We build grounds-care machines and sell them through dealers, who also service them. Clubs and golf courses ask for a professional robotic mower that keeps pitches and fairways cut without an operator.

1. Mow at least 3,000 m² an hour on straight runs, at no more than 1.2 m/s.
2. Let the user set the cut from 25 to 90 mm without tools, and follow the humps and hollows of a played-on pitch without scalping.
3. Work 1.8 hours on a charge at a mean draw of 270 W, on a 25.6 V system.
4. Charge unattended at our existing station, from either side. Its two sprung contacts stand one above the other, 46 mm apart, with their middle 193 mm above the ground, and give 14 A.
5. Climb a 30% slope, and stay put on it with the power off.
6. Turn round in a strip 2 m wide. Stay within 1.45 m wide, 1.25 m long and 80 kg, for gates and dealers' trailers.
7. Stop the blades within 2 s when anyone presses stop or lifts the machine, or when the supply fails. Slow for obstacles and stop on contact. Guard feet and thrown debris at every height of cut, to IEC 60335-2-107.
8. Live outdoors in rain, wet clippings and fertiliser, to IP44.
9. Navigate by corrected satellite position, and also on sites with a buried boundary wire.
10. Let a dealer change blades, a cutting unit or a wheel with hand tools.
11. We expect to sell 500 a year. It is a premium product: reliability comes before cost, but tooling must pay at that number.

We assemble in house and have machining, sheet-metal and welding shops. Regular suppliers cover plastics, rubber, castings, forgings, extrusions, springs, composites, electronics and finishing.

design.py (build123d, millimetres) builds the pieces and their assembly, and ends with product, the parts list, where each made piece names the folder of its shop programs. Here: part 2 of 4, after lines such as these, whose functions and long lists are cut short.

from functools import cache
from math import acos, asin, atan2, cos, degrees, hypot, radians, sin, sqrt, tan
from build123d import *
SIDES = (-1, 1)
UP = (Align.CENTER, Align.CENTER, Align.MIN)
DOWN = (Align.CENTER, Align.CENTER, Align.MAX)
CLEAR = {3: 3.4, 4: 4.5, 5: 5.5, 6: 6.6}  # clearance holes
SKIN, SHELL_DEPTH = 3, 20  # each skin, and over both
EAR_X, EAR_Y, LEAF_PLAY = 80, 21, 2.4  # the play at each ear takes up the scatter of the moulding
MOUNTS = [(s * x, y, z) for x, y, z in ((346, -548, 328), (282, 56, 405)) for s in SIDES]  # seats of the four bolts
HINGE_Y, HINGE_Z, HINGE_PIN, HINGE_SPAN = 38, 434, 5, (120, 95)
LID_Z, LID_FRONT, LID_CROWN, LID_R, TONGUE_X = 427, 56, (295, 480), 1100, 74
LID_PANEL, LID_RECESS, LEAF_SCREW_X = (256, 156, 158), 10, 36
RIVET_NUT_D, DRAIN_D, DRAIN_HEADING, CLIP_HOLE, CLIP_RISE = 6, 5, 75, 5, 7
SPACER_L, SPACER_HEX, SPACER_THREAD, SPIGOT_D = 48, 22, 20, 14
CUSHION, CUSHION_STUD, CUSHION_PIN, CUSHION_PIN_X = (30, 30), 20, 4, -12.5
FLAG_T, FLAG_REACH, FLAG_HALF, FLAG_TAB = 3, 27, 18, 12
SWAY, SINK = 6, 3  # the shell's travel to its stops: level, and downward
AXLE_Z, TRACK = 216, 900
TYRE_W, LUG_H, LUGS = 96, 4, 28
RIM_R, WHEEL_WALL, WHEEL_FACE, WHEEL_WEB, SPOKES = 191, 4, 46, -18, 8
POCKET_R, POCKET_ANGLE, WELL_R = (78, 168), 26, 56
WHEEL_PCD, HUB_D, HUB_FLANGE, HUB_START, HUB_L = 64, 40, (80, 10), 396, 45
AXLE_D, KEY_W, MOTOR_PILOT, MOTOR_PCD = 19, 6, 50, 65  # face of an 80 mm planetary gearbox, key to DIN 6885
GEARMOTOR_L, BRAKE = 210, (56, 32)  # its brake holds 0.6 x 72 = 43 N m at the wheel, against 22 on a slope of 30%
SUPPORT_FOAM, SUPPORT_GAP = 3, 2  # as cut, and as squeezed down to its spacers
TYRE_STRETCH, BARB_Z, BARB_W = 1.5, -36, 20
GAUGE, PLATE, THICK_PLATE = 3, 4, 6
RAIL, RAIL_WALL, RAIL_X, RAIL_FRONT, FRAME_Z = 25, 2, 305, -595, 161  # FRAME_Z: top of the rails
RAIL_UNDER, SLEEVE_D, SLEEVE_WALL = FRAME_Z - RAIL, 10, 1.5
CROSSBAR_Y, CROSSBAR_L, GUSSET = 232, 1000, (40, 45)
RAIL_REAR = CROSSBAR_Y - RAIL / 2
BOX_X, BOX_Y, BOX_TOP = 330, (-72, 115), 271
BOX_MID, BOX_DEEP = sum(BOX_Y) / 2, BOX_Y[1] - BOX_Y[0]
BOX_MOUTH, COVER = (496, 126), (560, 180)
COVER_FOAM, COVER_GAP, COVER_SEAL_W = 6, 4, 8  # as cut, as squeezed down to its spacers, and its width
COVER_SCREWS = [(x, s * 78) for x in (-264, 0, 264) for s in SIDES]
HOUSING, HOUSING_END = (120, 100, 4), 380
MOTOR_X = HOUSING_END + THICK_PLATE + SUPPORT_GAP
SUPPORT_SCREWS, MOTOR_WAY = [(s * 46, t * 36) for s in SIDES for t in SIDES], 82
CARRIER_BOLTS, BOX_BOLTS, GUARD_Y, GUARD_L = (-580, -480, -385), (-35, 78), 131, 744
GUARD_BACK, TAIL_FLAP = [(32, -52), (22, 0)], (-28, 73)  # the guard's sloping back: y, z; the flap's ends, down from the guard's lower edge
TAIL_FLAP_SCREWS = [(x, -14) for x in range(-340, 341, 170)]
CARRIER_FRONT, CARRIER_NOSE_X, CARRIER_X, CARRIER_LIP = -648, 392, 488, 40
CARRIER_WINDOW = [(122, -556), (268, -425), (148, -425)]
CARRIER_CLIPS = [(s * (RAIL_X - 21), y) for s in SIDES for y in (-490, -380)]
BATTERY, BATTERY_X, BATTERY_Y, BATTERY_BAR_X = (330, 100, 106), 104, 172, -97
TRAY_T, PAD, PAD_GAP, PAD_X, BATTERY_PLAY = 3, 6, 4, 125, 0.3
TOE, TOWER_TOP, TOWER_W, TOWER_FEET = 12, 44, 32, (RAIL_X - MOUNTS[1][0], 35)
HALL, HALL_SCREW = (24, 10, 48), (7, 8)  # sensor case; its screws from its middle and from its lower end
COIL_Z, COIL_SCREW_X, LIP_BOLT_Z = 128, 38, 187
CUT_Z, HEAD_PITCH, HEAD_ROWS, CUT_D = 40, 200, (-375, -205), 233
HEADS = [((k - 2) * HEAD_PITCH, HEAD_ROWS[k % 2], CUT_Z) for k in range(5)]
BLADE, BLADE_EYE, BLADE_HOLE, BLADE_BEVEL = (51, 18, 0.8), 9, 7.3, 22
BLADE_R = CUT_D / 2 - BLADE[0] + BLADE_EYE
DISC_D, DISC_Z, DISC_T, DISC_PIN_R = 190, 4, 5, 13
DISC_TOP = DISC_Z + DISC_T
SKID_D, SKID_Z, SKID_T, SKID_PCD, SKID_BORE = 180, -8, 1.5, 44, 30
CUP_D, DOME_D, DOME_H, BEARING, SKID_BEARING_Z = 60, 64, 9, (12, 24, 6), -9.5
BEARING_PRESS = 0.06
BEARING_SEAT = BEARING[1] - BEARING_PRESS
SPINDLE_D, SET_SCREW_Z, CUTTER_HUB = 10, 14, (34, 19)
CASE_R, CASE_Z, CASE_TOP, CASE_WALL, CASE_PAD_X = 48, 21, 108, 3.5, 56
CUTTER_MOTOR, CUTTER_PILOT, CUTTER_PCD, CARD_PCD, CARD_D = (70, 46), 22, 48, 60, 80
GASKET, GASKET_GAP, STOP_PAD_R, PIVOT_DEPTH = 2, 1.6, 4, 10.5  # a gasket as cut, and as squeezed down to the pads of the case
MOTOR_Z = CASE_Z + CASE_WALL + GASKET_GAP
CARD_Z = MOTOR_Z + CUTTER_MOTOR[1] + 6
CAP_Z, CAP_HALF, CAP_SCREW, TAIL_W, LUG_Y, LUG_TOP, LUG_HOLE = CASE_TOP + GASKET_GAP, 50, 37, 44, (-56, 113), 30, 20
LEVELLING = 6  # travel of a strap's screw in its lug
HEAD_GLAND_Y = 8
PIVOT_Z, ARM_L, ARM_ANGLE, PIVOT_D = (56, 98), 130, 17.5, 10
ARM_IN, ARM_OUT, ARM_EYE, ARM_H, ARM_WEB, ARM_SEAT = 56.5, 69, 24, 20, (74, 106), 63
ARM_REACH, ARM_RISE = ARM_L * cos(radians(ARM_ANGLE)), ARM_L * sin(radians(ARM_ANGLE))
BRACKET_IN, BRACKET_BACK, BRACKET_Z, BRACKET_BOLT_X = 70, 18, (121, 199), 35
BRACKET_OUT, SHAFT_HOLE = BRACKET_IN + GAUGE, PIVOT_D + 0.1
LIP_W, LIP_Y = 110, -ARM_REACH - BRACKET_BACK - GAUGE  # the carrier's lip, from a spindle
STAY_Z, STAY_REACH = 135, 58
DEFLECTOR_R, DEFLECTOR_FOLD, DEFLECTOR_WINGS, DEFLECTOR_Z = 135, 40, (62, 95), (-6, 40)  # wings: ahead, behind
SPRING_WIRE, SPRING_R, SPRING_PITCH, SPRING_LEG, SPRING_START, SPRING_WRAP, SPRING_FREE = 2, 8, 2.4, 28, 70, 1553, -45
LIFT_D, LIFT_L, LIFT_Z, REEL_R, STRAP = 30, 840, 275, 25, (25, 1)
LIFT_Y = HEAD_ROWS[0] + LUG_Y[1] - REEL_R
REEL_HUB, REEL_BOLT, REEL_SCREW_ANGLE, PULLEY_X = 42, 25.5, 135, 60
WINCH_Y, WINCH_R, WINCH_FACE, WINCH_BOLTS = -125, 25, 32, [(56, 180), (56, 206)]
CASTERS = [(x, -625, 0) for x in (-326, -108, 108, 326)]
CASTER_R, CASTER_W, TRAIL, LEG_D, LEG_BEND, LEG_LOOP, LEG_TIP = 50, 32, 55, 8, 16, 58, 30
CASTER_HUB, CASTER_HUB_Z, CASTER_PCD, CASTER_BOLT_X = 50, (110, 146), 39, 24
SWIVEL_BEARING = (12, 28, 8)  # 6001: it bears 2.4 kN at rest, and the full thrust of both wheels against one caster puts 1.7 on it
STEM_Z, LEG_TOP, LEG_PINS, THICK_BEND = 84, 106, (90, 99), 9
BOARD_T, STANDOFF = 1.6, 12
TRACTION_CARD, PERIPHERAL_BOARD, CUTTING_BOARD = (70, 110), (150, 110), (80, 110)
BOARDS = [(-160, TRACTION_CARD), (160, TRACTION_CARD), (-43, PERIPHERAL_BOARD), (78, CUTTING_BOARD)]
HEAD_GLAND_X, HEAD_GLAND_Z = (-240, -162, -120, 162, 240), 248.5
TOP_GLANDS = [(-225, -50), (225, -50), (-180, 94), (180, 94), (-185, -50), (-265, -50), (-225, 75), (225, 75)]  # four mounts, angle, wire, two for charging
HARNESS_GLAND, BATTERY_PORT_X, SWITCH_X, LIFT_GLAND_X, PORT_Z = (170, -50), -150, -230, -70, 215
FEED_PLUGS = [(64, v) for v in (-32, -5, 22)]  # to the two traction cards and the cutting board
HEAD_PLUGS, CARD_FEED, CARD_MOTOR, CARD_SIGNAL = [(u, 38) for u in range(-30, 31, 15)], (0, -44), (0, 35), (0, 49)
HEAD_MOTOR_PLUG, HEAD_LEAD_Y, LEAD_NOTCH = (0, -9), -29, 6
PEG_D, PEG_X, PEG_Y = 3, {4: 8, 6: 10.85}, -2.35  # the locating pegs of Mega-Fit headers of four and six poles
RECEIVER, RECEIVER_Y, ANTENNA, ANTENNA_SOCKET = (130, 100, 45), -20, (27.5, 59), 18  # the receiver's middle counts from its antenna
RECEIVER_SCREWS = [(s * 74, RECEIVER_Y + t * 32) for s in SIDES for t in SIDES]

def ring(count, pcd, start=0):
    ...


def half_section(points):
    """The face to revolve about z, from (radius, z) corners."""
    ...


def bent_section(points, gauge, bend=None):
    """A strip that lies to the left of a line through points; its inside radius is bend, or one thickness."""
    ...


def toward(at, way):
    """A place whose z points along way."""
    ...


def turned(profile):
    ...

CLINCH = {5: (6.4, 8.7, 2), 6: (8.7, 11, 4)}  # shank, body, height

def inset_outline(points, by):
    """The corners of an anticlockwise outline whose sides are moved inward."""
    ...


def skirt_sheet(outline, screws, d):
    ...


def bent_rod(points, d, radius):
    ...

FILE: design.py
LEAF_T = 1.5


def make_hinge_leaf():
    x, z = EAR_X - LEAF_PLAY, LID_Z - HINGE_Z - LEAF_T
    with BuildPart() as leaf:
        extrude(Plane.XZ.offset(8) * bent_section([(-x, 8), (-x, z), (x, z), (x, 8)], LEAF_T), 25, dir=(0, 1, 0))
        fillet(edges().filter_by(Axis.X).group_by(Axis.Z)[-1], 6)
        Cylinder(HINGE_PIN / 2 + 0.15, 200, rotation=(0, 90, 0), mode=Mode.SUBTRACT)
        with Locations(*[(s * LEAF_SCREW_X, 9) for s in SIDES]):
            Hole(CLEAR[4] / 2)
    return leaf.part


PIN_GROOVE = (HINGE_SPAN[0] + TONGUE_X + 0.7, HINGE_SPAN[0] + TONGUE_X + 1.45)  # its clip lies between the lid and the leaf's ear


def hinge_pin_profile():
    r, length, (near, far) = HINGE_PIN / 2, sum(HINGE_SPAN), PIN_GROOVE
    return [(0, 0), (r - 0.5, 0), (r, 0.5), (r, near), (2, near), (2, far), (r, far), (r, length - 0.5), (r - 0.5, length), (0, length)]


def make_hinge_pin():
    return turned(hinge_pin_profile())


def make_hinge_clip():
    with BuildPart() as clip:
        with BuildSketch():
            Circle(4.5)
            Circle(2, mode=Mode.SUBTRACT)
            Rectangle(5, 3.3, align=(Align.MIN, Align.CENTER), mode=Mode.SUBTRACT)
        extrude(amount=0.7)
    return clip.part


def sleeve_profile(bore, outside, length, lead=0.5):
    a, b = bore / 2, outside / 2
    return [(a, lead), (a + lead, 0), (b - lead, 0), (b, lead), (b, length - lead), (b - lead, length), (a + lead, length), (a, length - lead)]


SPACER_TOP, SPACER_CORNER = SPACER_L + SKIN, SPACER_HEX / 2 / cos(radians(30)) + 0.3
SPACER = [(4, 0), (9.5, 0), (SPACER_CORNER, 2), (SPACER_CORNER, SPACER_L - 2), (SPACER_CORNER - 2.5, SPACER_L), (SPIGOT_D / 2, SPACER_L), (SPIGOT_D / 2, SPACER_TOP - 0.8), (SPIGOT_D / 2 - 0.8, SPACER_TOP),
          (4, SPACER_TOP), (4, SPACER_TOP - SPACER_THREAD), (3.4, SPACER_TOP - SPACER_THREAD), (3.4, SPACER_THREAD), (4, SPACER_THREAD)]


@cache
def make_mount_spacer():
    """Screwed onto the cushion's stud. The shell's skin lies on its shoulder; its spigot passes the skin and takes the bolt's preload."""
    with BuildPart() as spacer:
        with BuildSketch():
            RegularPolygon(SPACER_HEX / 2, 6, major_radius=False)
        extrude(amount=SPACER_TOP)
        revolve(half_section(SPACER), Axis.Z, mode=Mode.INTERSECT)
    return spacer.part


MOUNT_HOLES = [((0, 0), 8.4), ((CUSHION_PIN_X, 0), CUSHION_PIN + 0.2)]


@cache
def make_magnet_flag():
    """Located by the cushion's stud and clocked by its pin; its two tabs lie in the notches of the mount's stop."""
    with BuildPart() as flag:
        with BuildSketch():
            RectangleRounded(2 * FLAG_HALF, 2 * FLAG_HALF, 2)
            RectangleRounded(FLAG_TAB, 2 * (FLAG_HALF + 2 * SWAY + PLATE), 2)
            SlotCenterPoint((FLAG_REACH / 2, 0), (FLAG_REACH, 0), 16)
            for at, d in MOUNT_HOLES:
                with Locations(at):
                    Circle(d / 2, mode=Mode.SUBTRACT)
        extrude(amount=FLAG_T)
    return flag.part


@cache
def make_mount_stop():
    """Ends the shell's travel before the cushion tears or the magnet meets its sensor, and takes the torque of spacer and bolt off the rubber."""
    y, flag = FLAG_HALF + SWAY + PLATE, PLATE + CUSHION[1]
    top = flag + FLAG_T + 8
    with BuildPart() as stop:
        extrude(Plane.YZ * bent_section([(-y, top), (-y, 0), (y, 0), (y, top)], PLATE), TOWER_TOP / 2 - 1, both=True)
        with BuildSketch(Plane.XZ), Locations((0, flag - SINK)):
            RectangleRounded(FLAG_TAB + 2 * SWAY, top, 1, align=(Align.CENTER, Align.MIN))
        extrude(amount=y, both=True, mode=Mode.SUBTRACT)
        for at, d in MOUNT_HOLES:
            with Locations(at):
                Hole(d / 2)
    return stop.part


@cache
def make_cushion():
    r, h = CUSHION[0] / 2, CUSHION[1]
    with BuildPart() as cushion:
        revolve(half_section([(0, 12), (4, 12), (4, 0), (r, 0), (r, 4), (r - 5, h / 2), (r, h - 4), (r, h), (4, h), (4, h + CUSHION_STUD - 0.6), (3.4, h + CUSHION_STUD), (0, h + CUSHION_STUD)]), Axis.Z)
        for z, length, align in ((0, PLATE + 2, DOWN), (h, FLAG_T - 0.5, UP)):
            with Locations((CUSHION_PIN_X, 0, z)):
                Cylinder(CUSHION_PIN / 2, length, align=align)
    return cushion.part


@cache
def make_hall_sensor():
    """Stands along y on its back, z = 0; the origin lies between its screws."""
    with BuildPart() as sensor:
        with Locations((0, HALL[2] / 2 - HALL_SCREW[1])):
            Box(HALL[0], HALL[2], HALL[1], align=UP)
        with GridLocations(2 * HALL_SCREW[0], 1, 2, 1):
            Hole(CLEAR[3] / 2)
    return sensor.part


# ---------------------------------------------------------------- frame

RAIL_HOLES = [*CARRIER_BOLTS, MOUNTS[0][1], LIFT_Y - 20, LIFT_Y + 20, *BOX_BOLTS, GUARD_Y, BATTERY_Y, CROSSBAR_Y - GUSSET[0]]
CROSSBAR_HOLES = [BATTERY_BAR_X, *[s * RAIL_X + t * GUSSET[1] for s in SIDES for t in SIDES]]
BATTERY_BAR_HOLES, BATTERY_BAR_FRONT = [GUARD_Y, BATTERY_Y], BOX_Y[1] + 3


def square_tube(start, end, holes):
    """Along y, with its top at z = 0 and upright bolt holes."""
    with BuildPart() as tube:
        with BuildSketch(Plane.XZ.offset(-start)), Locations((0, -RAIL / 2)):
            Rectangle(RAIL, RAIL)
            Rectangle(RAIL - 2 * RAIL_WALL, RAIL - 2 * RAIL_WALL, mode=Mode.SUBTRACT)
        extrude(amount=start - end)
        with Locations(*[(0, y) for y in holes]):
            Hole(CLEAR[6] / 2)
        with Locations(*[(0, y, -RAIL) for y in holes]):
            Hole(SLEEVE_D / 2, RAIL_WALL)
    return tube.part


@cache
def make_crush_sleeve():
    """Stands in a tube at each bolt, so that the bolt cannot dent it. It is slit, and springs open in its hole"""
    with BuildPart() as sleeve:
        Cylinder(SLEEVE_D / 2, RAIL - RAIL_WALL, align=UP)
        chamfer(edges().sort_by(Axis.Z)[-1], 0.4)
        Hole(SLEEVE_D / 2 - SLEEVE_WALL)
        Box(0.5, SLEEVE_D, RAIL, align=(Align.CENTER, Align.MIN, Align.MIN), mode=Mode.SUBTRACT)
    return sleeve.part


@cache
def make_side_rail():
    return square_tube(RAIL_FRONT, RAIL_REAR, RAIL_HOLES)


def make_crossbar():
    return square_tube(-CROSSBAR_L / 2, CROSSBAR_L / 2, CROSSBAR_HOLES)


def make_battery_bar():
    return square_tube(BATTERY_BAR_FRONT, RAIL_REAR, BATTERY_BAR_HOLES)


@cache
def make_gusset():
    ahead, half = GUSSET
    with BuildPart() as gusset:
        with BuildSketch() as outline:
            side = [(12, -ahead - 10), (half + 14, -12), (half + 14, 12)]
            Polygon(*side, *[(-x, y) for x, y in side[::-1]], align=None)
            fillet(outline.vertices(), 4)
            with Locations((0, -ahead), (half, 0), (-half, 0)):
                Circle(CLEAR[6] / 2, mode=Mode.SUBTRACT)
        extrude(amount=GAUGE)
    return gusset.part


def make_rear_guard():
    with BuildPart() as guard:
        extrude(Plane.YZ * bent_section([*GUARD_BACK, (-13, 0)], GAUGE), GUARD_L / 2, both=True)
        fillet(edges().filter_by(Axis.Z).group_by(Axis.Y)[0], 8)
        with Locations(*[guard_back() * Pos(x, y, 0) for x, y in TAIL_FLAP_SCREWS]):
            Hole(CLEAR[5] / 2)
        with Locations(*[(x, 0) for x in (-RAIL_X, BATTERY_BAR_X, RAIL_X)]):
            Hole(CLEAR[6] / 2)
    return guard.part


def guard_back():
    """The lower edge of the rear guard's sloping back: z points rearward, y down the slope."""
    (y0, z0), (y1, z1) = GUARD_BACK
    return Plane((0, y0, z0), x_dir=(1, 0, 0), z_dir=(0, z1 - z0, y0 - y1)).location


def make_tail_flap():
    """Closes the tail between the wheels. It hangs from the frame, so that its drag does not reach the shell's sensors."""
    half, (top, foot) = GUARD_L / 2, TAIL_FLAP
    return skirt_sheet([(-half, top), (half, top), (half, foot), (-half, foot)], TAIL_FLAP_SCREWS, 5)


def lip_bolts():
    """Bolts through the carrier's front lip: two for each caster, two for the coil's plate."""
    return [x + s * CASTER_BOLT_X for x in (*[c[0] for c in CASTERS], 0) for s in SIDES]


def make_carrier():
    """Lies on the rails. A lip in front carries the casters, five lips behind carry the heads."""
    bend, half = 2 * PLATE, LIP_W / 2
    nose, near, far = CARRIER_FRONT + bend, HEAD_ROWS[0] + LIP_Y - bend, HEAD_ROWS[1] + LIP_Y - bend
    edge = RAIL_X + RAIL / 2
    side = [(CARRIER_NOSE_X, nose), (CARRIER_X, near - 16), (2 * HEAD_PITCH + half, near - 6), (2 * HEAD_PITCH + half, near), (2 * HEAD_PITCH - half, near), (2 * HEAD_PITCH - half, near - 5), (edge, near - 5)]
    side += [(edge, far - 6), (HEAD_PITCH + half, far - 6), (HEAD_PITCH + half, far), (HEAD_PITCH - half, far), (HEAD_PITCH - half, far - 6), (126, far - 6), (80, near - 6), (half, near - 6), (half, near)]
    bolt_z = LIP_BOLT_Z - FRAME_Z
    with BuildPart() as carrier:
        with BuildSketch():
            Polygon(*side, *[(-x, y) for x, y in side[::-1]], align=None)
        extrude(amount=PLATE)
        with BuildSketch() as windows:
            Polygon(*CARRIER_WINDOW, align=None)
            fillet(windows.vertices(), 5)
            mirror(about=Plane.YZ)
        extrude(amount=PLATE, both=True, mode=Mode.SUBTRACT)
        extrude(Plane.YZ * bent_section([(CARRIER_FRONT, CARRIER_LIP), (CARRIER_FRONT, 0), (nose + 4, 0)], PLATE), CARRIER_NOSE_X, both=True)
        for x, y, _ in HEADS:
            extrude(Plane.YZ.offset(x) * bent_section([(y + LIP_Y - bend - 4, 0), (y + LIP_Y, 0), (y + LIP_Y, CARRIER_LIP)], PLATE), half, both=True)
        across = [(x + s * BRACKET_BOLT_X, y + LIP_Y, bolt_z) for x, y, _ in HEADS for s in SIDES] + [(x, CARRIER_FRONT, bolt_z) for x in lip_bolts()]
        with Locations(*across):
            Cylinder(CLEAR[6] / 2, 3 * PLATE, rotation=(90, 0, 0), mode=Mode.SUBTRACT)
        upright = [(s * RAIL_X, y) for s in SIDES for y in CARRIER_BOLTS] + [(x + s * foot, y) for s, (x, y, _) in zip(SIDES, MOUNTS) for foot in TOWER_FEET]
        with Locations(*upright, *[(x, y + LIP_Y - STAY_REACH) for x, y, _ in HEADS]):
            Hole(CLEAR[6] / 2)
        with Locations(*CARRIER_CLIPS):
            Hole(CLIP_HOLE / 2)
    return carrier.part


def board_screws(size):
    return [(s * (size[0] / 2 - 5), t * (size[1] / 2 - 5)) for s in SIDES for t in SIDES]


STANDOFFS = [(x + u, BOX_MID + v) for x, size in BOARDS for u, v in board_screws(size)]
TOWER_BOLTS = [(x, y - foot) for x, y, _ in MOUNTS[2:] for foot in TOWER_FEET]


def make_axle_beam():
    """Top and long walls of the electrical box; the origin is on the axle."""
    (front, back), top, foot = BOX_Y, BOX_TOP - AXLE_Z, FRAME_Z + PLATE - AXLE_Z
    with BuildPart() as beam:
        extrude(Plane.YZ * bent_section([(back, foot), (back, top), (front, top), (front, foot)], GAUGE), BOX_X - PLATE, both=True)
        with BuildSketch(Plane.XY.offset(top)):
            for spots, d in ((STANDOFFS, 4.2), (TOP_GLANDS, 16.3), ([HARNESS_GLAND], 20.3), (TOWER_BOLTS, CLINCH[6][0])):
                with Locations(*spots):
                    Circle(d / 2)
        extrude(amount=-GAUGE, mode=Mode.SUBTRACT)
        with BuildSketch(Plane.XZ.offset(-front)):
            with Locations(*[(x, HEAD_GLAND_Z - AXLE_Z) for x in HEAD_GLAND_X]):
                Circle(20.3 / 2)
            with Locations((LIFT_GLAND_X, PORT_Z - AXLE_Z)):
                Circle(16.3 / 2)
            with Locations(*[(x, z - AXLE_Z) for x, z in WINCH_BOLTS]):
                Circle(CLINCH[6][0] / 2)
        extrude(amount=-GAUGE, mode=Mode.SUBTRACT)
        with BuildSketch(Plane.XZ.offset(-back)):
            for x, d in ((BATTERY_PORT_X, 25.3), (SWITCH_X, 12.3)):
                with Locations((x, PORT_Z - AXLE_Z)):
                    Circle(d / 2)
        extrude(amount=GAUGE, mode=Mode.SUBTRACT)
    return beam.part


def make_beam_floor():
    with BuildPart() as floor:
        with BuildSketch():
            RectangleRounded(2 * BOX_X, BOX_DEEP, 1)
            RectangleRounded(*BOX_MOUTH, 8, mode=Mode.SUBTRACT)
            with Locations(*COVER_SCREWS, *[(s * RAIL_X, y - BOX_MID) for s in SIDES for y in BOX_BOLTS]):
                Circle(CLINCH[6][0] / 2, mode=Mode.SUBTRACT)
        extrude(amount=PLATE)
    return floor.part


@cache
def make_beam_end():
    low, high = FRAME_Z + PLATE - AXLE_Z, BOX_TOP - AXLE_Z
    with BuildPart() as end:
        with BuildSketch() as outline:
            with Locations((BOX_MID, (low + high) / 2)):
                Rectangle(BOX_DEEP, high - low)
            fillet(outline.vertices().group_by(Axis.Y)[-1], 2 * GAUGE)
            Circle(MOTOR_WAY / 2, mode=Mode.SUBTRACT)
        extrude(amount=PLATE)
    return end.part


@cache
def make_motor_housing():
    wide, high, wall = HOUSING
    with BuildPart() as tube:
        with BuildSketch():
            Rectangle(wide, high)
            Rectangle(wide - 2 * wall, high - 2 * wall, mode=Mode.SUBTRACT)
        extrude(amount=HOUSING_END - BOX_X)
    return tube.part


def housing_plate(thickness, middle, corner, face_holes=()):
    with BuildPart() as plate:
        with BuildSketch():
            RectangleRounded(*HOUSING[:2], 3)
            Circle(middle / 2, mode=Mode.SUBTRACT)
            with Locations(*SUPPORT_SCREWS):
                Circle(corner / 2, mode=Mode.SUBTRACT)
            for at in face_holes:
                with Locations(at):
                    Circle(CLEAR[5] / 2, mode=Mode.SUBTRACT)
        extrude(amount=thickness)
    return plate.part


@cache
def make_seal_plate():
    return housing_plate(THICK_PLATE, MOTOR_WAY, CLINCH[5][0])


@cache
def make_support_gasket():
    """Hugs the gearbox, so that it also shuts off what creeps in along the gearbox's face."""
    with BuildPart() as gasket:
        with BuildSketch():
            Circle(MOTOR_WAY / 2 + 8)
            Circle(MOTOR_WAY / 2 - 1.5, mode=Mode.SUBTRACT)
        extrude(amount=SUPPORT_FOAM)
    return gasket.part


@cache
def make_motor_support():
    return housing_plate(THICK_PLATE, MOTOR_PILOT + 0.3, CLEAR[5], ring(4, MOTOR_PCD))


def make_box_cover():
    with BuildPart() as cover:
        with BuildSketch():
            RectangleRounded(*COVER, 6)
            with Locations(*COVER_SCREWS):
                Circle(CLEAR[6] / 2, mode=Mode.SUBTRACT)
        extrude(amount=PLATE)
    return cover.part


def make_cover_gasket():
    with BuildPart() as gasket:
        with BuildSketch():
            RectangleRounded(*[size + 2 * COVER_SEAL_W for size in BOX_MOUTH], 8 + COVER_SEAL_W)
            RectangleRounded(*BOX_MOUTH, 8, mode=Mode.SUBTRACT)
        extrude(amount=COVER_FOAM)
    return gasket.part


def make_battery_tray():
    """Spans from the battery bar to the rail; its lips keep the battery from sliding."""
    half, left, right = BATTERY[1] / 2 + BATTERY_PLAY + TRAY_T, BATTERY_BAR_X - BATTERY_X, RAIL_X - BATTERY_X
    with BuildPart() as tray_:
        extrude(Plane.YZ * bent_section([(-half, 22), (-half, 0), (half, 0), (half, 22)], TRAY_T), BATTERY[0] / 2, both=True)
        with BuildSketch():
            with Locations(((left + right) / 2, -4)):
                RectangleRounded(right - left + RAIL, 32, 3)
            with Locations((left, (CROSSBAR_Y - BATTERY_Y) / 2)):
                RectangleRounded(RAIL, CROSSBAR_Y - BATTERY_Y + 22, 3)
        extrude(amount=TRAY_T)
        with Locations((left, 0), (right, 0), (left, CROSSBAR_Y - BATTERY_Y)):
            Hole(CLEAR[6] / 2)
    return tray_.part


def hat(top, height, feet, width, gauge):
    """A strap bent over something top wide outside, with a bolt in each foot."""
    x, start, end = top / 2 - gauge, feet[0] - TOE, feet[1] + TOE
    with BuildPart() as strap:
        extrude(Plane.XZ * bent_section([(start, 0), (-x, 0), (-x, height - gauge), (x, height - gauge), (x, 0), (end, 0)], gauge), width / 2, both=True)
        with Locations(*[(foot, 0) for foot in feet]):
            Hole(CLEAR[6] / 2)
    return strap.part


def make_battery_clamp():
    return hat(BATTERY[0] + 2 * (BATTERY_PLAY + TRAY_T), BATTERY[2] + 2 * PAD_GAP + TRAY_T, (BATTERY_BAR_X - BATTERY_X, RAIL_X - BATTERY_X), 24, TRAY_T)


@cache
def make_battery_pad():
    with BuildPart() as pad:
        with BuildSketch():
            RectangleRounded(60, 24, 2)
        extrude(amount=PAD)
    return pad.part


def make_battery():
    with BuildPart() as pack:
        Box(*BATTERY, align=UP)
        fillet(edges().filter_by(Axis.Z), 8)
        with Locations(toward((-BATTERY[0] / 2, 30, 48), (-1, 0, 0))):
            Cylinder(10, 16, align=UP)
    return pack.part


def tower_top(k):
    return MOUNTS[k][2] - SKIN - SPACER_L - FLAG_T - CUSHION[1] - PLATE


TOWER_HEIGHTS, TOWER_SENSOR = (tower_top(0) - FRAME_Z - PLATE, tower_top(2) - BOX_TOP), 14


def tower(height):
    strap = hat(TOWER_TOP, height, TOWER_FEET, TOWER_W, GAUGE)
    with BuildPart() as part:
        add(strap)
        for at, d in MOUNT_HOLES:
            with Locations(at):
                Hole(d / 2)
        with Locations(*[toward((TOWER_TOP / 2, s * HALL_SCREW[0], height - TOWER_SENSOR), (1, 0, 0)) for s in SIDES]):
            Hole(1.5, GAUGE)
    return part.part


@cache
def make_front_tower():
    return tower(TOWER_HEIGHTS[0])


@cache
def make_rear_tower():
    return tower(TOWER_HEIGHTS[1])


def make_coil_plate():
    rise = LIP_BOLT_Z - COIL_Z
    with BuildPart() as plate:
        with BuildSketch():
            with Locations((0, rise / 2 - 3)):
                RectangleRounded(2 * COIL_SCREW_X + 22, rise + 32, 5)
            with Locations((0, rise)), GridLocations(2 * CASTER_BOLT_X, 1, 2, 1):
                Circle(CLEAR[6] / 2, mode=Mode.SUBTRACT)
            with GridLocations(2 * COIL_SCREW_X, 1, 2, 1):
                Circle(CLEAR[5] / 2, mode=Mode.SUBTRACT)
        extrude(amount=GAUGE)
    return plate.part


def make_wire_coil():
    with BuildPart() as coil:
        Box(62, 38, 32, align=UP)
        fillet(edges().filter_by(Axis.Z), 5)
        Box(2 * COIL_SCREW_X + 14, 16, 5, align=UP)
        with GridLocations(2 * COIL_SCREW_X, 1, 2, 1):
            Hole(CLEAR[5] / 2)
    return coil.part


def make_receiver():
    """The origin lies at the foot of the antenna's socket."""
    wide, deep, _ = RECEIVER
    with BuildPart() as unit:
        with Locations((0, RECEIVER_Y)):
            Box(*RECEIVER, align=UP)
            fillet(edges().filter_by(Axis.Z), 10)
            Box(wide + 32, deep - 20, 3, align=UP)
        Cylinder(8, ANTENNA_SOCKET, align=DOWN)
        with Locations((0, 0, -ANTENNA_SOCKET)):
            Cylinder(ANTENNA[0] / 2, ANTENNA[1], align=DOWN)
        fillet(edges().sort_by(Axis.Z)[0], 4)
        with Locations(*RECEIVER_SCREWS):
            Hole(CLEAR[4] / 2)
    return unit.part


def make_main_switch():
    with BuildPart() as switch:
        Box(32, 20, 28, align=DOWN)
        Cylinder(6, 12, align=UP)
        Cone(5, 3, 30, align=UP)
    return switch.part


def pegs(at, poles, turn=0):
    return [Vector(at) + Vector(s * PEG_X[poles], PEG_Y).rotate(Axis.Z, turn) for s in SIDES]


def bare_board(size, peg_holes):
    with BuildPart() as board:
        with BuildSketch():
            Rectangle(*size)
            with Locations(*board_screws(size)):
                Circle(1.6, mode=Mode.SUBTRACT)
            with Locations(*peg_holes):
                Circle(PEG_D / 2, mode=Mode.SUBTRACT)
        extrude(amount=BOARD_T)
    return board.part


@cache
def make_traction_card():
    return bare_board(TRACTION_CARD, pegs(CARD_FEED, 6) + pegs(CARD_MOTOR, 4, 180))


def make_peripheral_board():
    return bare_board(PERIPHERAL_BOARD, [peg for at in FEED_PLUGS for peg in pegs(at, 6, 90)])


def make_cutting_board():
    return bare_board(CUTTING_BOARD, pegs(CARD_FEED, 6))


# ---------------------------------------------------------------- drive wheels

AXLE_SHOULDER = HUB_START - MOTOR_X
KEY_L, KEY_TOP = 32, AXLE_D / 2 + 2.5


@cache
def make_gearmotor():
    r, tail = BRAKE[0] / 2, BRAKE[1] - GEARMOTOR_L
    brake = [(0, -GEARMOTOR_L), (r - 2, -GEARMOTOR_L), (r, 2 - GEARMOTOR_L), (r, tail)]
    with BuildPart() as unit:
        revolve(half_section([*brake, (33, tail), (36, tail + 3), (36, -86), (40, -84), (40, 0), (MOTOR_PILOT / 2, 0), (MOTOR_PILOT / 2, 3.5), (MOTOR_PILOT / 2 - 0.5, 4), (12.55, 4), (12.55, -30), (0, -30)]), Axis.Z)
        with Locations(*ring(4, MOTOR_PCD)):
            Hole(2.5, 12)
    return unit.part


@cache
def make_gearmotor_shaft():
    """Its parallel key is drawn as part of it"""
    end = AXLE_SHOULDER + HUB_L - 1
    with BuildPart() as shaft:
        revolve(half_section([(0, -29.9), (12.5, -29.9), (12.5, AXLE_SHOULDER), (AXLE_D / 2 - 0.01, AXLE_SHOULDER), (AXLE_D / 2 - 0.01, end - 1), (AXLE_D / 2 - 1, end), (3, end), (3, end - 18), (0, end - 18)]), Axis.Z)
        with Locations((KEY_TOP - KEY_W / 2, 0, end - 4)):
            Box(KEY_W, KEY_W - 0.03, KEY_L, align=DOWN)
    return shaft.part


HUB_SEAT = TRACK / 2 + WHEEL_WEB - HUB_START
WHEEL_HUB = [(AXLE_D / 2, 0.5), (AXLE_D / 2 + 0.5, 0), (HUB_D / 2 - 1, 0), (HUB_D / 2, 1), (HUB_D / 2, HUB_SEAT - HUB_FLANGE[1]), (HUB_FLANGE[0] / 2, HUB_SEAT - HUB_FLANGE[1]),
             (HUB_FLANGE[0] / 2, HUB_SEAT), (HUB_D / 2, HUB_SEAT), (HUB_D / 2, HUB_L - 1), (HUB_D / 2 - 1, HUB_L), (AXLE_D / 2 + 0.5, HUB_L), (AXLE_D / 2, HUB_L - 0.5)]


@cache
def make_wheel_hub():
    with BuildPart() as hub:
        revolve(half_section(WHEEL_HUB), Axis.Z)
        Box(KEY_TOP + 0.3, KEY_W, HUB_L, align=(Align.MIN, Align.CENTER, Align.MIN), mode=Mode.SUBTRACT)
        with Locations(*ring(6, WHEEL_PCD)):
            Hole(2.5)
    return hub.part


@cache
def make_wheel_flange():
    with BuildPart() as flange:
        with BuildSketch():
            Circle(HUB_FLANGE[0] / 2 + 2)
            Circle(HUB_D / 2 + 0.25, mode=Mode.SUBTRACT)
            with Locations(*ring(6, WHEEL_PCD)):
                Circle(CLEAR[5] / 2, mode=Mode.SUBTRACT)
        extrude(amount=PLATE)
    return flange.part


RIM_TAPER, RIM_BACK = 1, -TYRE_W / 2 - WHEEL_WALL


def wheel_body(inset):
    """A drum with a well for the hub and a pocket between each two spokes."""
    face, floor = WHEEL_FACE - inset, WHEEL_WEB + WHEEL_WALL - inset
    (near, far), splay = POCKET_R, tan(radians(POCKET_ANGLE / 2))
    with BuildPart() as drum:
        revolve(half_section([(0, RIM_BACK), (RIM_R + RIM_TAPER - inset, RIM_BACK), (RIM_R - inset, face), (WELL_R + inset, face), (WELL_R - 6 + inset, floor), (0, floor)]), Axis.Z)
        with BuildSketch(Plane.XY.offset(WHEEL_FACE)) as pockets:
            with PolarLocations(0, SPOKES, 180 / SPOKES):
                Polygon(*inset_outline([(near, -near * splay), (far, -far * splay), (far, far * splay), (near, near * splay)], -inset), align=None)
            fillet(pockets.vertices(), 10 + inset)
        extrude(amount=floor - WHEEL_FACE, taper=6, mode=Mode.SUBTRACT)
        fillet(edges().group_by(Axis.Z)[-1], 5 - inset)
    return drum.part


@cache
def wheel_room():
    """The open back of the wheel, less a rib under each spoke."""
    drum = wheel_body(WHEEL_WALL)
    with BuildPart() as room:
        add(drum)
        for k in range(SPOKES):
            with BuildSketch(Plane.YZ.rotated((0, 0, k * 360 / SPOKES))):
                Polygon((-1, WHEEL_WEB + 6), (1, WHEEL_WEB + 6), (1.6, WHEEL_FACE), (-1.6, WHEEL_FACE), align=None)
            extrude(amount=RIM_R, mode=Mode.SUBTRACT)
    return room.part


def rim_barbs():
    """A ledge and a ramp between each two spokes lock the tyre against sliding off and against turning"""
    with BuildPart() as barb:
        for z, size in ((BARB_Z, (7.6, 3)), (BARB_Z + 32, (0.8, 2))):
            with BuildSketch(Plane((RIM_R, 0, z))):
                Rectangle(*size)
        loft()
        with BuildSketch(Plane((RIM_R, 0, BARB_Z))):
            Rectangle(8, BARB_W)
        extrude(amount=2.5, taper=5)
    return [Rot(0, 0, (k + 0.5) * 360 / SPOKES) * barb.part for k in range(SPOKES)]


def barb_windows():
    """The mould's core reaches each ledge through the rim's flange."""
    with BuildPart() as windows:
        with BuildSketch(Plane.XY.offset(BARB_Z)), PolarLocations(RIM_R + 5.5, SPOKES, 180 / SPOKES):
            Rectangle(10, BARB_W)
        extrude(amount=RIM_BACK - BARB_Z, taper=-1)
    return windows.part


@cache
def make_wheel():
    drum, room, barbs, windows = wheel_body(0), wheel_room(), rim_barbs(), barb_windows()
    with BuildPart() as wheel:
        add(drum)
        with Locations((0, 0, RIM_BACK)):
            Cone(RIM_R + 6, RIM_R + 5.95, WHEEL_WALL, align=UP)
        add(barbs)
        add(windows, mode=Mode.SUBTRACT)
        add(room, mode=Mode.SUBTRACT)
        with Locations((0, 0, WHEEL_WEB)):
            Cone(HUB_D / 2 + 0.15, HUB_D / 2 + 0.25, WHEEL_WALL, align=UP, mode=Mode.SUBTRACT)
        with Locations(*ring(6, WHEEL_PCD)):
            Hole(CLEAR[5] / 2)
    return wheel.part


@cache
def make_tyre():
    """Two rows of lugs beside a middle groove, and blocks on both shoulders; stretched onto the rim."""
    half, crown, bore, pockets = TYRE_W / 2, AXLE_Z - LUG_H, RIM_R - TYRE_STRETCH, rim_barbs()
    side = [(crown - 5, half), (crown, half - 5), (crown, 5), (crown - 5, 3)]
    with BuildPart() as lug:
        with BuildSketch(Plane.YZ.offset(crown - 1)):
            RectangleRounded(22, 22, 6)
        extrude(amount=LUG_H + 1, taper=25)
        Cylinder(AXLE_Z, 30, rotation=(0, 0, 180), mode=Mode.INTERSECT)
    with BuildPart() as tyre:
        revolve(half_section([(bore, half), *side, *[(r, -z) for r, z in side[::-1]], (bore + RIM_TAPER, -half)]), Axis.Z)
        add(pockets, mode=Mode.SUBTRACT)
        rows = ((-31.5, 0), (-16.5, 0.5), (16.5, 0), (31.5, 0.5))
        add([Rot(0, 0, (k + shift) * 360 / LUGS) * Pos(0, 0, z) * lug.part for z, shift in rows for k in range(LUGS)])
    return tyre.part

# ---------------------------------------------------------------- casters

LEG_PATH = [(0, 0, LEG_TOP), (0, 0, CASTER_R), (-LEG_LOOP, 0, CASTER_R), (-LEG_LOOP, TRAIL, CASTER_R), (LEG_TIP, TRAIL, CASTER_R)]
UPPER_BEARING_Z = CASTER_HUB_Z[1] - 2 - SWIVEL_BEARING[2]
STEM_TOP = UPPER_BEARING_Z + SWIVEL_BEARING[2] - 0.2
CASTER_STEM = [(0, LEG_TOP + 2.9), (LEG_D / 2 + 0.05, LEG_TOP + 0.5), (LEG_D / 2 + 0.05, STEM_Z + 0.5), (LEG_D / 2 + 0.55, STEM_Z), (7.25, STEM_Z), (7.75, STEM_Z + 0.5), (7.75, CASTER_HUB_Z[0]), (SWIVEL_BEARING[0] / 2, CASTER_HUB_Z[0]),
               (SWIVEL_BEARING[0] / 2, STEM_TOP - 0.5), (SWIVEL_BEARING[0] / 2 - 0.5, STEM_TOP), (2.5, STEM_TOP), (2.5, STEM_TOP - 11), (2.1, STEM_TOP - 11), (2.1, STEM_TOP - 14), (0, STEM_TOP - 15.3)]


@cache
def make_caster_leg():
    rod = bent_rod(LEG_PATH, LEG_D, LEG_BEND)
    with BuildPart() as leg:
        add(rod)
        with Locations(*[toward((0, 0, z), (1, 0, 0)) for z in LEG_PINS]):
            Hole(1.5, LEG_D)
    return leg.part


@cache
def make_caster_stem():
    with BuildPart() as stem:
        revolve(half_section(CASTER_STEM), Axis.Z)
        with Locations(*[toward((0, 0, z), (1, 0, 0)) for z in LEG_PINS]):
            Hole(1.5)
    return stem.part


def caster_hub_profile():
    (low, high), bore, seat, outside = CASTER_HUB_Z, SWIVEL_BEARING[1] / 2 - 2, (SWIVEL_BEARING[1] - BEARING_PRESS) / 2, CASTER_HUB / 2
    return [(bore, low + SWIVEL_BEARING[2]), (seat, low + SWIVEL_BEARING[2]), (seat, low + 0.5), (seat + 0.5, low), (outside - 3, low), (outside, low + 3), (outside, high - 0.5), (outside - 0.5, high),
            (seat + 0.5, high), (seat, high - 0.5), (seat, UPPER_BEARING_Z), (bore, UPPER_BEARING_Z)]


@cache
def make_caster_hub():
    with BuildPart() as hub:
        revolve(half_section(caster_hub_profile()), Axis.Z)
        with Locations(*[(x, y, CASTER_HUB_Z[1]) for x, y in ring(3, CASTER_PCD, 90)]):
            Hole(1.6, 18)
    return hub.part


@cache
def make_caster_bracket():
    web, foot, top = CARRIER_FRONT - CASTERS[0][1] - THICK_PLATE, CASTER_HUB_Z[1], FRAME_Z + CARRIER_LIP
    wide, narrow = CASTER_BOLT_X + 13, CASTER_HUB / 2 + 2
    with BuildPart() as bracket:
        extrude(Plane.YZ * bent_section([(web, top), (web, foot), (narrow, foot)], THICK_PLATE, THICK_BEND), wide, both=True)
        with BuildSketch(Plane.XZ):
            side = [(narrow, foot), (narrow, foot + 20), (wide, LIP_BOLT_Z - 10), (wide, top - 4), (wide - 4, top)]
            Polygon(*side, *[(-x, z) for x, z in side[::-1]], align=None)
        extrude(amount=40, both=True, mode=Mode.INTERSECT)
        fillet(edges().filter_by(Axis.Z).group_by(Axis.Y)[-1], 16)
        with Locations((0, 0, foot)):
            Hole(9)
            with Locations(*ring(3, CASTER_PCD, 90)):
                Hole(CLEAR[4] / 2)
        with Locations(*[toward((s * CASTER_BOLT_X, web, LIP_BOLT_Z), (0, -1, 0)) for s in SIDES]):
            Hole(CLEAR[6] / 2)
    return bracket.part


@cache
def make_caster_wheel():
    half = CASTER_W / 2
    side = [(6.05, half), (17, half), (18, half - 8), (CASTER_R - 15, half - 8), (CASTER_R - 13, half - 1), (CASTER_R - 10, half - 1)]
    return turned([*side, *[(r, -z) for r, z in side[::-1]]])


@cache
def make_caster_tyre():
    with BuildPart() as tyre:
        Cylinder(CASTER_R, CASTER_W)
        fillet(edges().filter_by(GeomType.CIRCLE), 8)
        Hole(CASTER_R - 10)
    return tyre.part


# ---------------------------------------------------------------- cutting heads

CAP_SCREWS = [(s * CAP_SCREW, t * CAP_SCREW) for s in SIDES for t in SIDES]


def case_room():
    """The inside, less a rib behind each pair of pivots, which keeps their holes blind."""
    r = CASE_R - CASE_WALL
    with BuildPart() as room:
        revolve(half_section([(0, CASE_Z + CASE_WALL), (r - 1.6, CASE_Z + CASE_WALL), (r, CASE_TOP), (0, CASE_TOP)]), Axis.Z)
        fillet(edges().filter_by(GeomType.CIRCLE).sort_by(Axis.Z)[0], 2)
        with BuildSketch(Plane.XY.offset(CASE_Z)), GridLocations(CARD_D + 11, 1, 2, 1):
            Rectangle(10, 11)
        extrude(amount=CASE_TOP - CASE_Z, taper=1, mode=Mode.SUBTRACT)
    return room.part


def case_casting():
    room = case_room()
    with BuildPart() as case:
        revolve(half_section([(0, CASE_Z), (CASE_R - 1.6, CASE_Z), (CASE_R, CASE_TOP), (0, CASE_TOP)]), Axis.Z)
        fillet(edges().filter_by(GeomType.CIRCLE).sort_by(Axis.Z)[0], 3)
        with BuildSketch(Plane.XY.offset(CASE_TOP)):
            with PolarLocations(CAP_SCREW * sqrt(2) - 4, 4, 45):
                SlotOverall(18, 10)
        extrude(amount=-12, taper=2)
        with BuildSketch(Plane.YZ):
            with BuildLine():
                end = CenterArc((0, PIVOT_Z[0]), 6.5, 181, 178)
                Polyline(end @ 1, (7.4, CASE_TOP), (-7.4, CASE_TOP), end @ 0)
            make_face()
        extrude(amount=CASE_PAD_X, both=True)
        with Locations((0, CASE_R - 2, CASE_TOP)):
            Box(26, 4, 2.5, align=DOWN)  # land for the gate
        add(room, mode=Mode.SUBTRACT)
        with Locations(*[(x, y, CASE_TOP) for x, y in CAP_SCREWS], *[(x, y, CASE_Z + CASE_WALL) for x, y in ring(4, CUTTER_PCD, 45)]):
            Cone(STOP_PAD_R, STOP_PAD_R - 0.1, GASKET_GAP, align=UP)
        with Locations(*[(x, y, CAP_Z) for x, y in CAP_SCREWS]):
            Cone(1.3, 1.55, 12 + GASKET_GAP, align=DOWN, mode=Mode.SUBTRACT)
        with Locations(*[toward((s * CASE_PAD_X, 0, z), (s, 0, 0)) for s in SIDES for z in PIVOT_Z]):
            Cone(2.1, 2.35, 9.5, align=DOWN, mode=Mode.SUBTRACT)
        for s in SIDES:
            with BuildSketch(Plane(toward((s * CASE_PAD_X, 0, sum(PIVOT_Z) / 2), (s, 0, 0)))):
                SlotOverall(29, 7.5, rotation=90)
            extrude(amount=-10, taper=4, mode=Mode.SUBTRACT)
        with Locations((0, 0, CASE_Z)):
            Cone(CUTTER_PILOT / 2 - 0.5, CUTTER_PILOT / 2 - 0.8, CASE_WALL, align=UP, mode=Mode.SUBTRACT)
    return case.part


@cache
def make_motor_case():
    casting = case_casting()
    with BuildPart() as case:
        add(casting)
        Hole(CUTTER_PILOT / 2)
        with Locations(*ring(4, CUTTER_PCD, 45)):
            Hole(CLEAR[4] / 2)
        with Locations(*CAP_SCREWS):
            Hole(2)
        with Locations(*[toward((s * CASE_PAD_X, 0, z), (s, 0, 0)) for s in SIDES for z in PIVOT_Z]):
            Hole(2.5, PIVOT_DEPTH)
            Hole(3, PIVOT_DEPTH - 1.5)
    return case.part


@cache
def make_case_gasket():
    with BuildPart() as gasket:
        with BuildSketch():
            Circle(CASE_R + 1)
            with PolarLocations(CAP_SCREW * sqrt(2) - 4, 4, 45):
                SlotOverall(23, 15)
            Circle(CASE_R - CASE_WALL - 1, mode=Mode.SUBTRACT)
            with Locations(*CAP_SCREWS):
                Circle(STOP_PAD_R + 0.2, mode=Mode.SUBTRACT)
        extrude(amount=GASKET)
    return gasket.part


@cache
def make_motor_gasket():
    with BuildPart() as gasket:
        with BuildSketch():
            Circle(CUTTER_PCD / 2 + STOP_PAD_R + 4.5)
            Circle(CUTTER_PCD / 2 + STOP_PAD_R + 0.5, mode=Mode.SUBTRACT)
        extrude(amount=GASKET)
    return gasket.part


@cache
def make_case_cap():
    """Closes the case. Front heads hang by the lug on its tail, rear heads by the lug in front."""
    (front, back), half = LUG_Y, TAIL_W / 2
    with BuildPart() as cap:
        extrude(Plane.YZ * bent_section([(front, LUG_TOP), (front, 0), (back, 0), (back, LUG_TOP)], GAUGE), half, both=True)
        fillet(edges().filter_by(Axis.Y).group_by(Axis.Z)[-1], 6)
        with BuildSketch():
            Circle(CASE_R + 1)
            RectangleRounded(2 * CAP_SCREW + 16, 2 * CAP_SCREW + 16, 8)
        extrude(amount=GAUGE)
        skirt = half + 3 * GAUGE
        extrude(Plane.XZ.offset(-CAP_HALF - 4) * bent_section([(skirt, -15), (skirt, GAUGE), (-skirt, GAUGE), (-skirt, -15)], GAUGE), back - CAP_HALF - 22, dir=(0, 1, 0))
        with Locations(*CAP_SCREWS):
            Hole(CLEAR[4] / 2)
        with Locations((0, HEAD_GLAND_Y)):
            Hole(20.3 / 2)
        with BuildSketch(Plane.XZ), Locations((0, LUG_HOLE)):
            SlotCenterToCenter(LEVELLING, CLEAR[4], rotation=90)
        extrude(amount=back, both=True, mode=Mode.SUBTRACT)
    return cap.part


@cache
def make_cutter_motor():
    r, high, pilot = CUTTER_MOTOR[0] / 2, CUTTER_MOTOR[1], CUTTER_PILOT / 2 - 0.02
    with BuildPart() as motor:
        revolve(half_section([(0, 30), (SPINDLE_D / 2 + 0.04, 30), (SPINDLE_D / 2 + 0.04, -4.5), (pilot - 0.5, -4.5), (pilot, -4), (pilot, 0), (r, 0), (r, high), (0, high)]), Axis.Z)
        with Locations(*[(x, y, CARD_Z - MOTOR_Z) for x, y in ring(3, CARD_PCD, 90)]):
            Cylinder(3, 7, align=DOWN)
            Hole(1.5, 8)
        with Locations(*ring(4, CUTTER_PCD, 45)):
            Hole(2, 8)
    return motor.part


@cache
def make_cutter_shaft():
    with BuildPart() as shaft:
        with Locations((0, 0, DISC_Z + 3)):
            Cylinder(SPINDLE_D / 2 - 0.01, MOTOR_Z + 29.9 - DISC_Z - 3, align=UP)
        chamfer(edges().sort_by(Axis.Z)[0], 0.5)
        with Locations((0, SPINDLE_D / 2, SET_SCREW_Z)):
            Box(10, 2, 8, mode=Mode.SUBTRACT)
    return shaft.part


@cache
def make_head_card():
    with BuildPart() as card:
        with BuildSketch():
            Circle(CARD_D / 2)
            with Locations(*ring(3, CARD_PCD, 90)):
                Circle(1.6, mode=Mode.SUBTRACT)
            SlotCenterPoint((0, -CARD_D / 2), (0, HEAD_LEAD_Y), LEAD_NOTCH, mode=Mode.SUBTRACT)
        extrude(amount=BOARD_T)
    return card.part


GUARD_WALL, GUARD_FOOT = 2, DISC_TOP + 1.5


def guard_slot():
    top = CASE_Z - GUARD_WALL - 1
    return Face(Wire.make_polygon([(-4.5, GUARD_FOOT), (4.5, GUARD_FOOT), (4, top), (-4, top)]))


@cache
def make_hub_guard():
    """Keeps grass off the shaft; the key reaches the retention screw through its slot."""
    r, roof = CUP_D / 2 + 1, CASE_Z - GUARD_WALL
    with BuildPart() as guard:
        revolve(half_section([(CUTTER_HUB[0] / 2 + 1, CASE_Z), (CUTTER_HUB[0] / 2 + 1.1, roof), (r - GUARD_WALL, roof), (r - GUARD_WALL + 0.3, GUARD_FOOT), (r + 0.3, GUARD_FOOT), (r, CASE_Z)]), Axis.Z)
        extrude(Plane.XZ * guard_slot(), r + 2, dir=(0, 1, 0), mode=Mode.SUBTRACT)
        with Locations(*ring(4, CUTTER_PCD, 45)):
            Hole(CLEAR[4] / 2)
    return guard.part


NUT_Z, JOURNAL_TOP = DISC_Z - 4, SKID_BEARING_Z + BEARING[2]
CUTTER_HUB_PROFILE = [(2.5, SKID_BEARING_Z + 0.2), (BEARING[0] / 2 - 0.5, SKID_BEARING_Z + 0.2), (BEARING[0] / 2, SKID_BEARING_Z + 0.7), (BEARING[0] / 2, JOURNAL_TOP), (7.5, JOURNAL_TOP), (7.5, JOURNAL_TOP + 1), (8, JOURNAL_TOP + 1), (9, JOURNAL_TOP + 2),
                      (9, DISC_TOP), (CUTTER_HUB[0] / 2, DISC_TOP), (CUTTER_HUB[0] / 2, CUTTER_HUB[1] - 0.5), (CUTTER_HUB[0] / 2 - 0.5, CUTTER_HUB[1]), (SPINDLE_D / 2 + 0.5, CUTTER_HUB[1]), (SPINDLE_D / 2, CUTTER_HUB[1] - 0.5),
                      (SPINDLE_D / 2, DISC_Z + 1), (2.5, DISC_Z - 0.5)]


@cache
def make_cutter_hub():
    with BuildPart() as hub:
        revolve(half_section(CUTTER_HUB_PROFILE), Axis.Z)
        with Locations(toward((0, 0, SET_SCREW_Z), (0, 1, 0))):
            Cylinder(3, CUTTER_HUB[0], align=UP, mode=Mode.SUBTRACT)
        with Locations((0, -DISC_PIN_R)):
            Hole(1.5)
    return hub.part


@cache
def make_blade_disc():
    with BuildPart() as disc:
        with BuildSketch():
            Circle(DISC_D / 2)
            Circle(9.1, mode=Mode.SUBTRACT)
            SlotCenterPoint((0, -DISC_PIN_R / 2), (0, -DISC_PIN_R), 3.5, mode=Mode.SUBTRACT)
            with Locations(*ring(3, 2 * BLADE_R, 90)):
                Circle(5.2 / 2, mode=Mode.SUBTRACT)
        extrude(amount=DISC_T)
    return disc.part


@cache
def make_blade():
    """Ground on both long edges, since the heads reverse."""
    length, width, t = BLADE
    run = t / tan(radians(BLADE_BEVEL))
    with BuildPart() as blade:
        with BuildSketch():
            with Locations((length / 2 - BLADE_EYE, 0)):
                RectangleRounded(length, width, 1)
            Circle(BLADE_HOLE / 2, mode=Mode.SUBTRACT)
        extrude(amount=t)
        with BuildSketch(Plane.YZ):
            Polygon((-width / 2, 0), (width / 2, 0), (width / 2 - run, t), (run - width / 2, t), align=None)
        extrude(amount=length, both=True, mode=Mode.INTERSECT)
    return blade.part


BLADE_PLAY = 0.2
BLADE_BUSH = [(2.6, -BLADE_PLAY), (3.5, -BLADE_PLAY), (3.5, BLADE[2] + BLADE_PLAY), (5.75, BLADE[2] + BLADE_PLAY), (5.75, DISC_Z), (2.6, DISC_Z)]


@cache
def make_blade_bush():
    return turned(BLADE_BUSH)


@cache
def make_free_disc():
    with BuildPart() as disc:
        with BuildSketch():
            Circle(SKID_D / 2)
            Circle(SKID_BORE / 2, mode=Mode.SUBTRACT)
            with Locations(*ring(3, SKID_PCD)):
                Circle(CLEAR[3] / 2, mode=Mode.SUBTRACT)
            with Locations(*ring(2, 2 * BLADE_R, 15)):
                Circle(6, mode=Mode.SUBTRACT)
        extrude(amount=SKID_T)
    return disc.part


CUP_Z, CUP_TOP, CUP_LIP = SKID_Z + SKID_T, DISC_Z - 1.5, BEARING[1] / 2 - 1.5


def bearing_cup(allowance):
    """Moulded with an allowance in the bearing's seat, which is then bored."""
    seat, boss, r, floor = BEARING_SEAT / 2 - allowance, SKID_BORE / 2 - 0.2, CUP_D / 2, CUP_Z + 2
    with BuildPart() as cup:
        revolve(half_section([(seat + 0.4, SKID_BEARING_Z), (boss - 0.1, SKID_BEARING_Z), (boss, CUP_Z), (r, CUP_Z), (r - 0.2, CUP_TOP), (r - 2, CUP_TOP), (r - 2.2, floor), (boss - 0.3, floor),
                              (boss - 0.4, JOURNAL_TOP + 2), (CUP_LIP + 0.1, JOURNAL_TOP + 2), (CUP_LIP, JOURNAL_TOP), (seat, JOURNAL_TOP), (seat, SKID_BEARING_Z + 0.4)]), Axis.Z)
        with Locations(*[(x, y, floor) for x, y in ring(3, SKID_PCD)]):
            Cone(3.3, 3.1, CUP_TOP - floor, align=UP)
        with Locations(*[(x, y, CUP_Z) for x, y in ring(3, SKID_PCD)]):
            Cone(1.1, 1.2, CUP_TOP - CUP_Z, align=UP, mode=Mode.SUBTRACT)
    return cup.part


@cache
def make_bearing_cup():
    return bearing_cup(0)


DOME_SEAT = SKID_Z - 1.6


def dome_section(inset):
    r = ((DOME_D / 2) ** 2 + (DOME_H - 1) ** 2) / (2 * (DOME_H - 1))
    centre = SKID_Z - DOME_H + r
    with BuildSketch(Plane.XZ) as section:
        with Locations((0, centre)):
            Circle(r - inset)
        with Locations((0, SKID_Z)):
            Rectangle(DOME_D / 2, DOME_H + 1, align=(Align.MIN, Align.MAX), mode=Mode.INTERSECT)
    return section.sketch


@cache
def make_dome():
    """Rides on high ground. A ring inside it holds the bearing's outer race in the cup."""
    outside, room = dome_section(0), dome_section(2.2)
    with BuildPart() as dome:
        revolve(outside, Axis.Z)
        revolve(room, Axis.Z, mode=Mode.SUBTRACT)
        revolve(half_section([(10.2, SKID_Z - 7), (12.2, SKID_Z - 7), (12, SKID_BEARING_Z), (10.4, SKID_BEARING_Z)]), Axis.Z)
        with Locations(*[(x, y, SKID_Z) for x, y in ring(3, SKID_PCD)]):
            Cone(4.6, 4.4, 6, align=DOWN)
        revolve(outside, Axis.Z, mode=Mode.INTERSECT)
        with Locations(*[(x, y, DOME_SEAT) for x, y in ring(3, SKID_PCD)]):
            Cone(3.3, 3.1, 6, align=DOWN, mode=Mode.SUBTRACT)
            Hole(CLEAR[3] / 2)
    return dome.part


ARM_BORE, ARM_RIB, CAP_BORE = PIVOT_D + 0.25, 3, 19


@cache
def make_arm():
    """A ribbed fork, from the case's pivot at the origin toward -y; it parts at z = 0."""
    eyes = [(0, 0), (-ARM_L, 0)]
    with BuildPart() as arm:
        with BuildSketch(Plane.XZ):
            x, h = ARM_IN + 0.5, ARM_H / 2
            Polygon((x, 0), (x + 0.3, -h), (x + 2.7, -h), (x + 3, -ARM_RIB / 2), (x + 10, -ARM_RIB / 2), (x + 10, ARM_RIB / 2), (x + 3, ARM_RIB / 2), (x + 2.7, h), (x + 0.3, h), align=None)
        extrude(amount=ARM_L)
        with BuildSketch(Plane.YZ.offset(ARM_IN)):
            with Locations(*eyes):
                Circle(ARM_EYE / 2)
        extrude(amount=ARM_OUT - ARM_IN)
        with BuildSketch(Plane.YZ.offset(ARM_IN + ARM_RIB)), Locations(*eyes):
            Circle(CAP_BORE / 2)
            Circle(ARM_BORE / 2 + 2.2, mode=Mode.SUBTRACT)
        extrude(amount=ARM_OUT - ARM_IN, mode=Mode.SUBTRACT)
        with Locations(toward((ARM_SEAT, 0, 0), (1, 0, 0))):
            Cylinder(CAP_BORE / 2, 10, align=UP, mode=Mode.SUBTRACT)
        with BuildSketch(Plane.XZ):
            Polygon((ARM_IN - 1, -15), (ARM_IN + 0.3, -15), (ARM_IN, 0), (ARM_IN + 0.3, 15), (ARM_IN - 1, 15), align=None)
        extrude(amount=2 * ARM_L, both=True, mode=Mode.SUBTRACT)
        mirror(about=Plane.YZ)
        with BuildSketch():
            with Locations((0, -ARM_WEB[1])):
                Rectangle(2 * ARM_IN + 4, ARM_WEB[1] - 30, align=(Align.CENTER, Align.MIN))
            Circle(ARM_WEB[0] + 1, mode=Mode.SUBTRACT)
        extrude(amount=ARM_RIB / 2, both=True)
        r, sweep_ = ARM_WEB[0], degrees(asin((ARM_IN + 1.3) / ARM_WEB[0]))
        revolve(Rot(0, 0, -90 - sweep_) * half_section([(r, 0), (r + 0.2, -7), (r + 2.6, -7), (r + 2.8, 0), (r + 2.6, 7), (r + 0.2, 7)]), Axis.Z, 2 * sweep_)
        with Locations(*[toward((0, y, 0), (1, 0, 0)) for y in (0, -ARM_L)]):
            Hole(ARM_BORE / 2)
    return arm.part


COLLAR_L, COLLAR_BORE = ARM_SEAT - CASE_PAD_X + 0.7, 6.1  # the end play lets a wet arm swell; the bore centres the collar on its screw
PIVOT_COLLAR = [(COLLAR_BORE / 2, 0), (PIVOT_D / 2 - 0.3, 0), (PIVOT_D / 2, 0.3), (PIVOT_D / 2, COLLAR_L), (6.75, COLLAR_L), (6.75, COLLAR_L + 1.5), (COLLAR_BORE / 2, COLLAR_L + 1.5)]
PIVOT_CAP = [(0, 0), (CAP_BORE / 2 - 1.5, 0), (CAP_BORE / 2 - 1.4, -3), (CAP_BORE / 2 - 0.4, -3), (CAP_BORE / 2 + 0.35, -2.2), (CAP_BORE / 2 + 0.35, -1.4), (CAP_BORE / 2 + 0.15, -1.2), (CAP_BORE / 2 + 0.15, 0), (ARM_EYE / 2 - 0.5, 0), (ARM_EYE / 2 - 0.55, 1), (ARM_EYE / 2 - 1.1, 1.6), (3.5, 1.6), (3, 1.2), (0, 1.2)]
SHAFT_END = [(PIVOT_D / 2, BRACKET_OUT - 0.5), (PIVOT_D / 2 - 0.5, BRACKET_OUT), (3, BRACKET_OUT), (3, BRACKET_OUT - 15), (2.5, BRACKET_OUT - 15), (2.5, BRACKET_OUT - 18), (0, BRACKET_OUT - 19.5)]


@cache
def make_pivot_collar():
    return turned(PIVOT_COLLAR)


@cache
def make_pivot_cap():
    return turned(PIVOT_CAP)


@cache
def make_arm_shaft():
    """Passes through both cheeks of its bracket, whose holes locate it."""
    return turned([*[(r, -z) for r, z in SHAFT_END[::-1]], *SHAFT_END])


@cache
def make_head_bracket():
    """The origin lies on the ground under its two shafts."""
    x, web, (low, high) = BRACKET_OUT, -BRACKET_BACK - GAUGE, BRACKET_Z
    with BuildPart() as bracket:
        extrude(Plane.XY.offset(low) * bent_section([(-x, 12), (-x, web), (x, web), (x, 12)], GAUGE), high - low, dir=(0, 0, 1))
        fillet(edges().filter_by(Axis.X).group_by(Axis.Y)[-1], 8)
        with Locations(*[toward((0, 0, CUT_Z + z + ARM_RISE), (1, 0, 0)) for z in PIVOT_Z]):
            Hole(SHAFT_HOLE / 2)
        with Locations(*[toward((u, web, z), (0, -1, 0)) for u, z in ((-BRACKET_BOLT_X, LIP_BOLT_Z), (BRACKET_BOLT_X, LIP_BOLT_Z), (0, STAY_Z))]):
            Hole(CLINCH[6][0] / 2)
    return bracket.part


def deflector(side):
    """A wall round the outer side of an outer head's blades. It hangs from the head's cap, and so reaches below the blades at every height of cut."""
    (low, high), top, half, fold = DEFLECTOR_Z, CAP_Z + GAUGE, CAP_SCREW + 8, radians(DEFLECTOR_FOLD)
    knees = [(DEFLECTOR_R, s * DEFLECTOR_R * tan(fold / 2)) for s in SIDES]
    tips = [(x - wing * sin(fold), y + s * wing * cos(fold)) for s, (x, y), wing in zip(SIDES, knees, DEFLECTOR_WINGS)]
    with BuildPart() as guard:
        extrude(Plane.XY.offset(low) * bent_section([tips[1], *knees[::-1], tips[0]], PLATE), high - low, dir=(0, 0, 1))
        across = edges().filter_by(lambda e: abs(e.length - PLATE) < 0.001).sort_by(Axis.Y)
        fillet(across[:2] + across[-2:], 12)
        extrude(Plane.XZ * bent_section([(0, top), (DEFLECTOR_R, top), (DEFLECTOR_R, low)], PLATE), half, dir=(0, 1, 0))
        with BuildSketch(Plane.XY.offset(top)):
            RectangleRounded(2 * half, 2 * half, 8)
        extrude(amount=PLATE)
        with BuildSketch(Plane.XY.offset(top)):
            RectangleRounded(2 * CAP_SCREW - 18, 2 * CAP_SCREW - 18, 8)
            with Locations(*CAP_SCREWS):
                Circle(CLEAR[4] / 2)
        extrude(amount=PLATE, mode=Mode.SUBTRACT)
        if side < 0:
            mirror(about=Plane.YZ, mode=Mode.REPLACE)
    return guard.part


def make_right_deflector():
    return deflector(-1)


def make_left_deflector():
    return deflector(1)


@cache
def make_bracket_stay():
    drop = STAY_Z - FRAME_Z
    with BuildPart() as stay:
        extrude(Plane.YZ * bent_section([(0, drop - 12), (0, 0), (-STAY_REACH - 12, 0)], PLATE), 12, both=True)
        with Locations(Pos(0, -STAY_REACH), toward((0, 0, drop), (0, 1, 0))):
            Hole(CLEAR[6] / 2)
    return stay.part


def spring_line():
    """The wire's middle, wound about z: the leg on the bracket, the coils, the leg under the arm."""
    turns = SPRING_WRAP / 360
    coil = Edge.make_helix(SPRING_PITCH, SPRING_PITCH * turns, SPRING_R)
    parts = [coil.trim(k / 9, (k + 1) / 9) for k in range(9)]
    first, last = (Vector(0, SPRING_LEG).rotate(Axis.Z, angle) for angle in (0, SPRING_WRAP))
    return [Edge.make_line(coil @ 0 - first, coil @ 0), *parts, Edge.make_line(coil @ 1, coil @ 1 + last)]


@cache
def make_arm_spring():
    line = spring_line()
    with BuildPart() as spring:
        with BuildSketch(Plane(line[0] @ 0, z_dir=line[0] % 0)):
            Circle(SPRING_WIRE / 2)
        sweep(path=Wire(line))
    return spring.part


# ---------------------------------------------------------------- height setting

LIFT_BORE, GROOVE = LIFT_D / 2 + 0.1, STRAP[0] / 2 + 1
REELS = [(x, -1 if x > 0 else 1, 0) for x, _, _ in HEADS] + [(PULLEY_X, 1, -90)]  # place, the side of its hub, its turn on the shaft
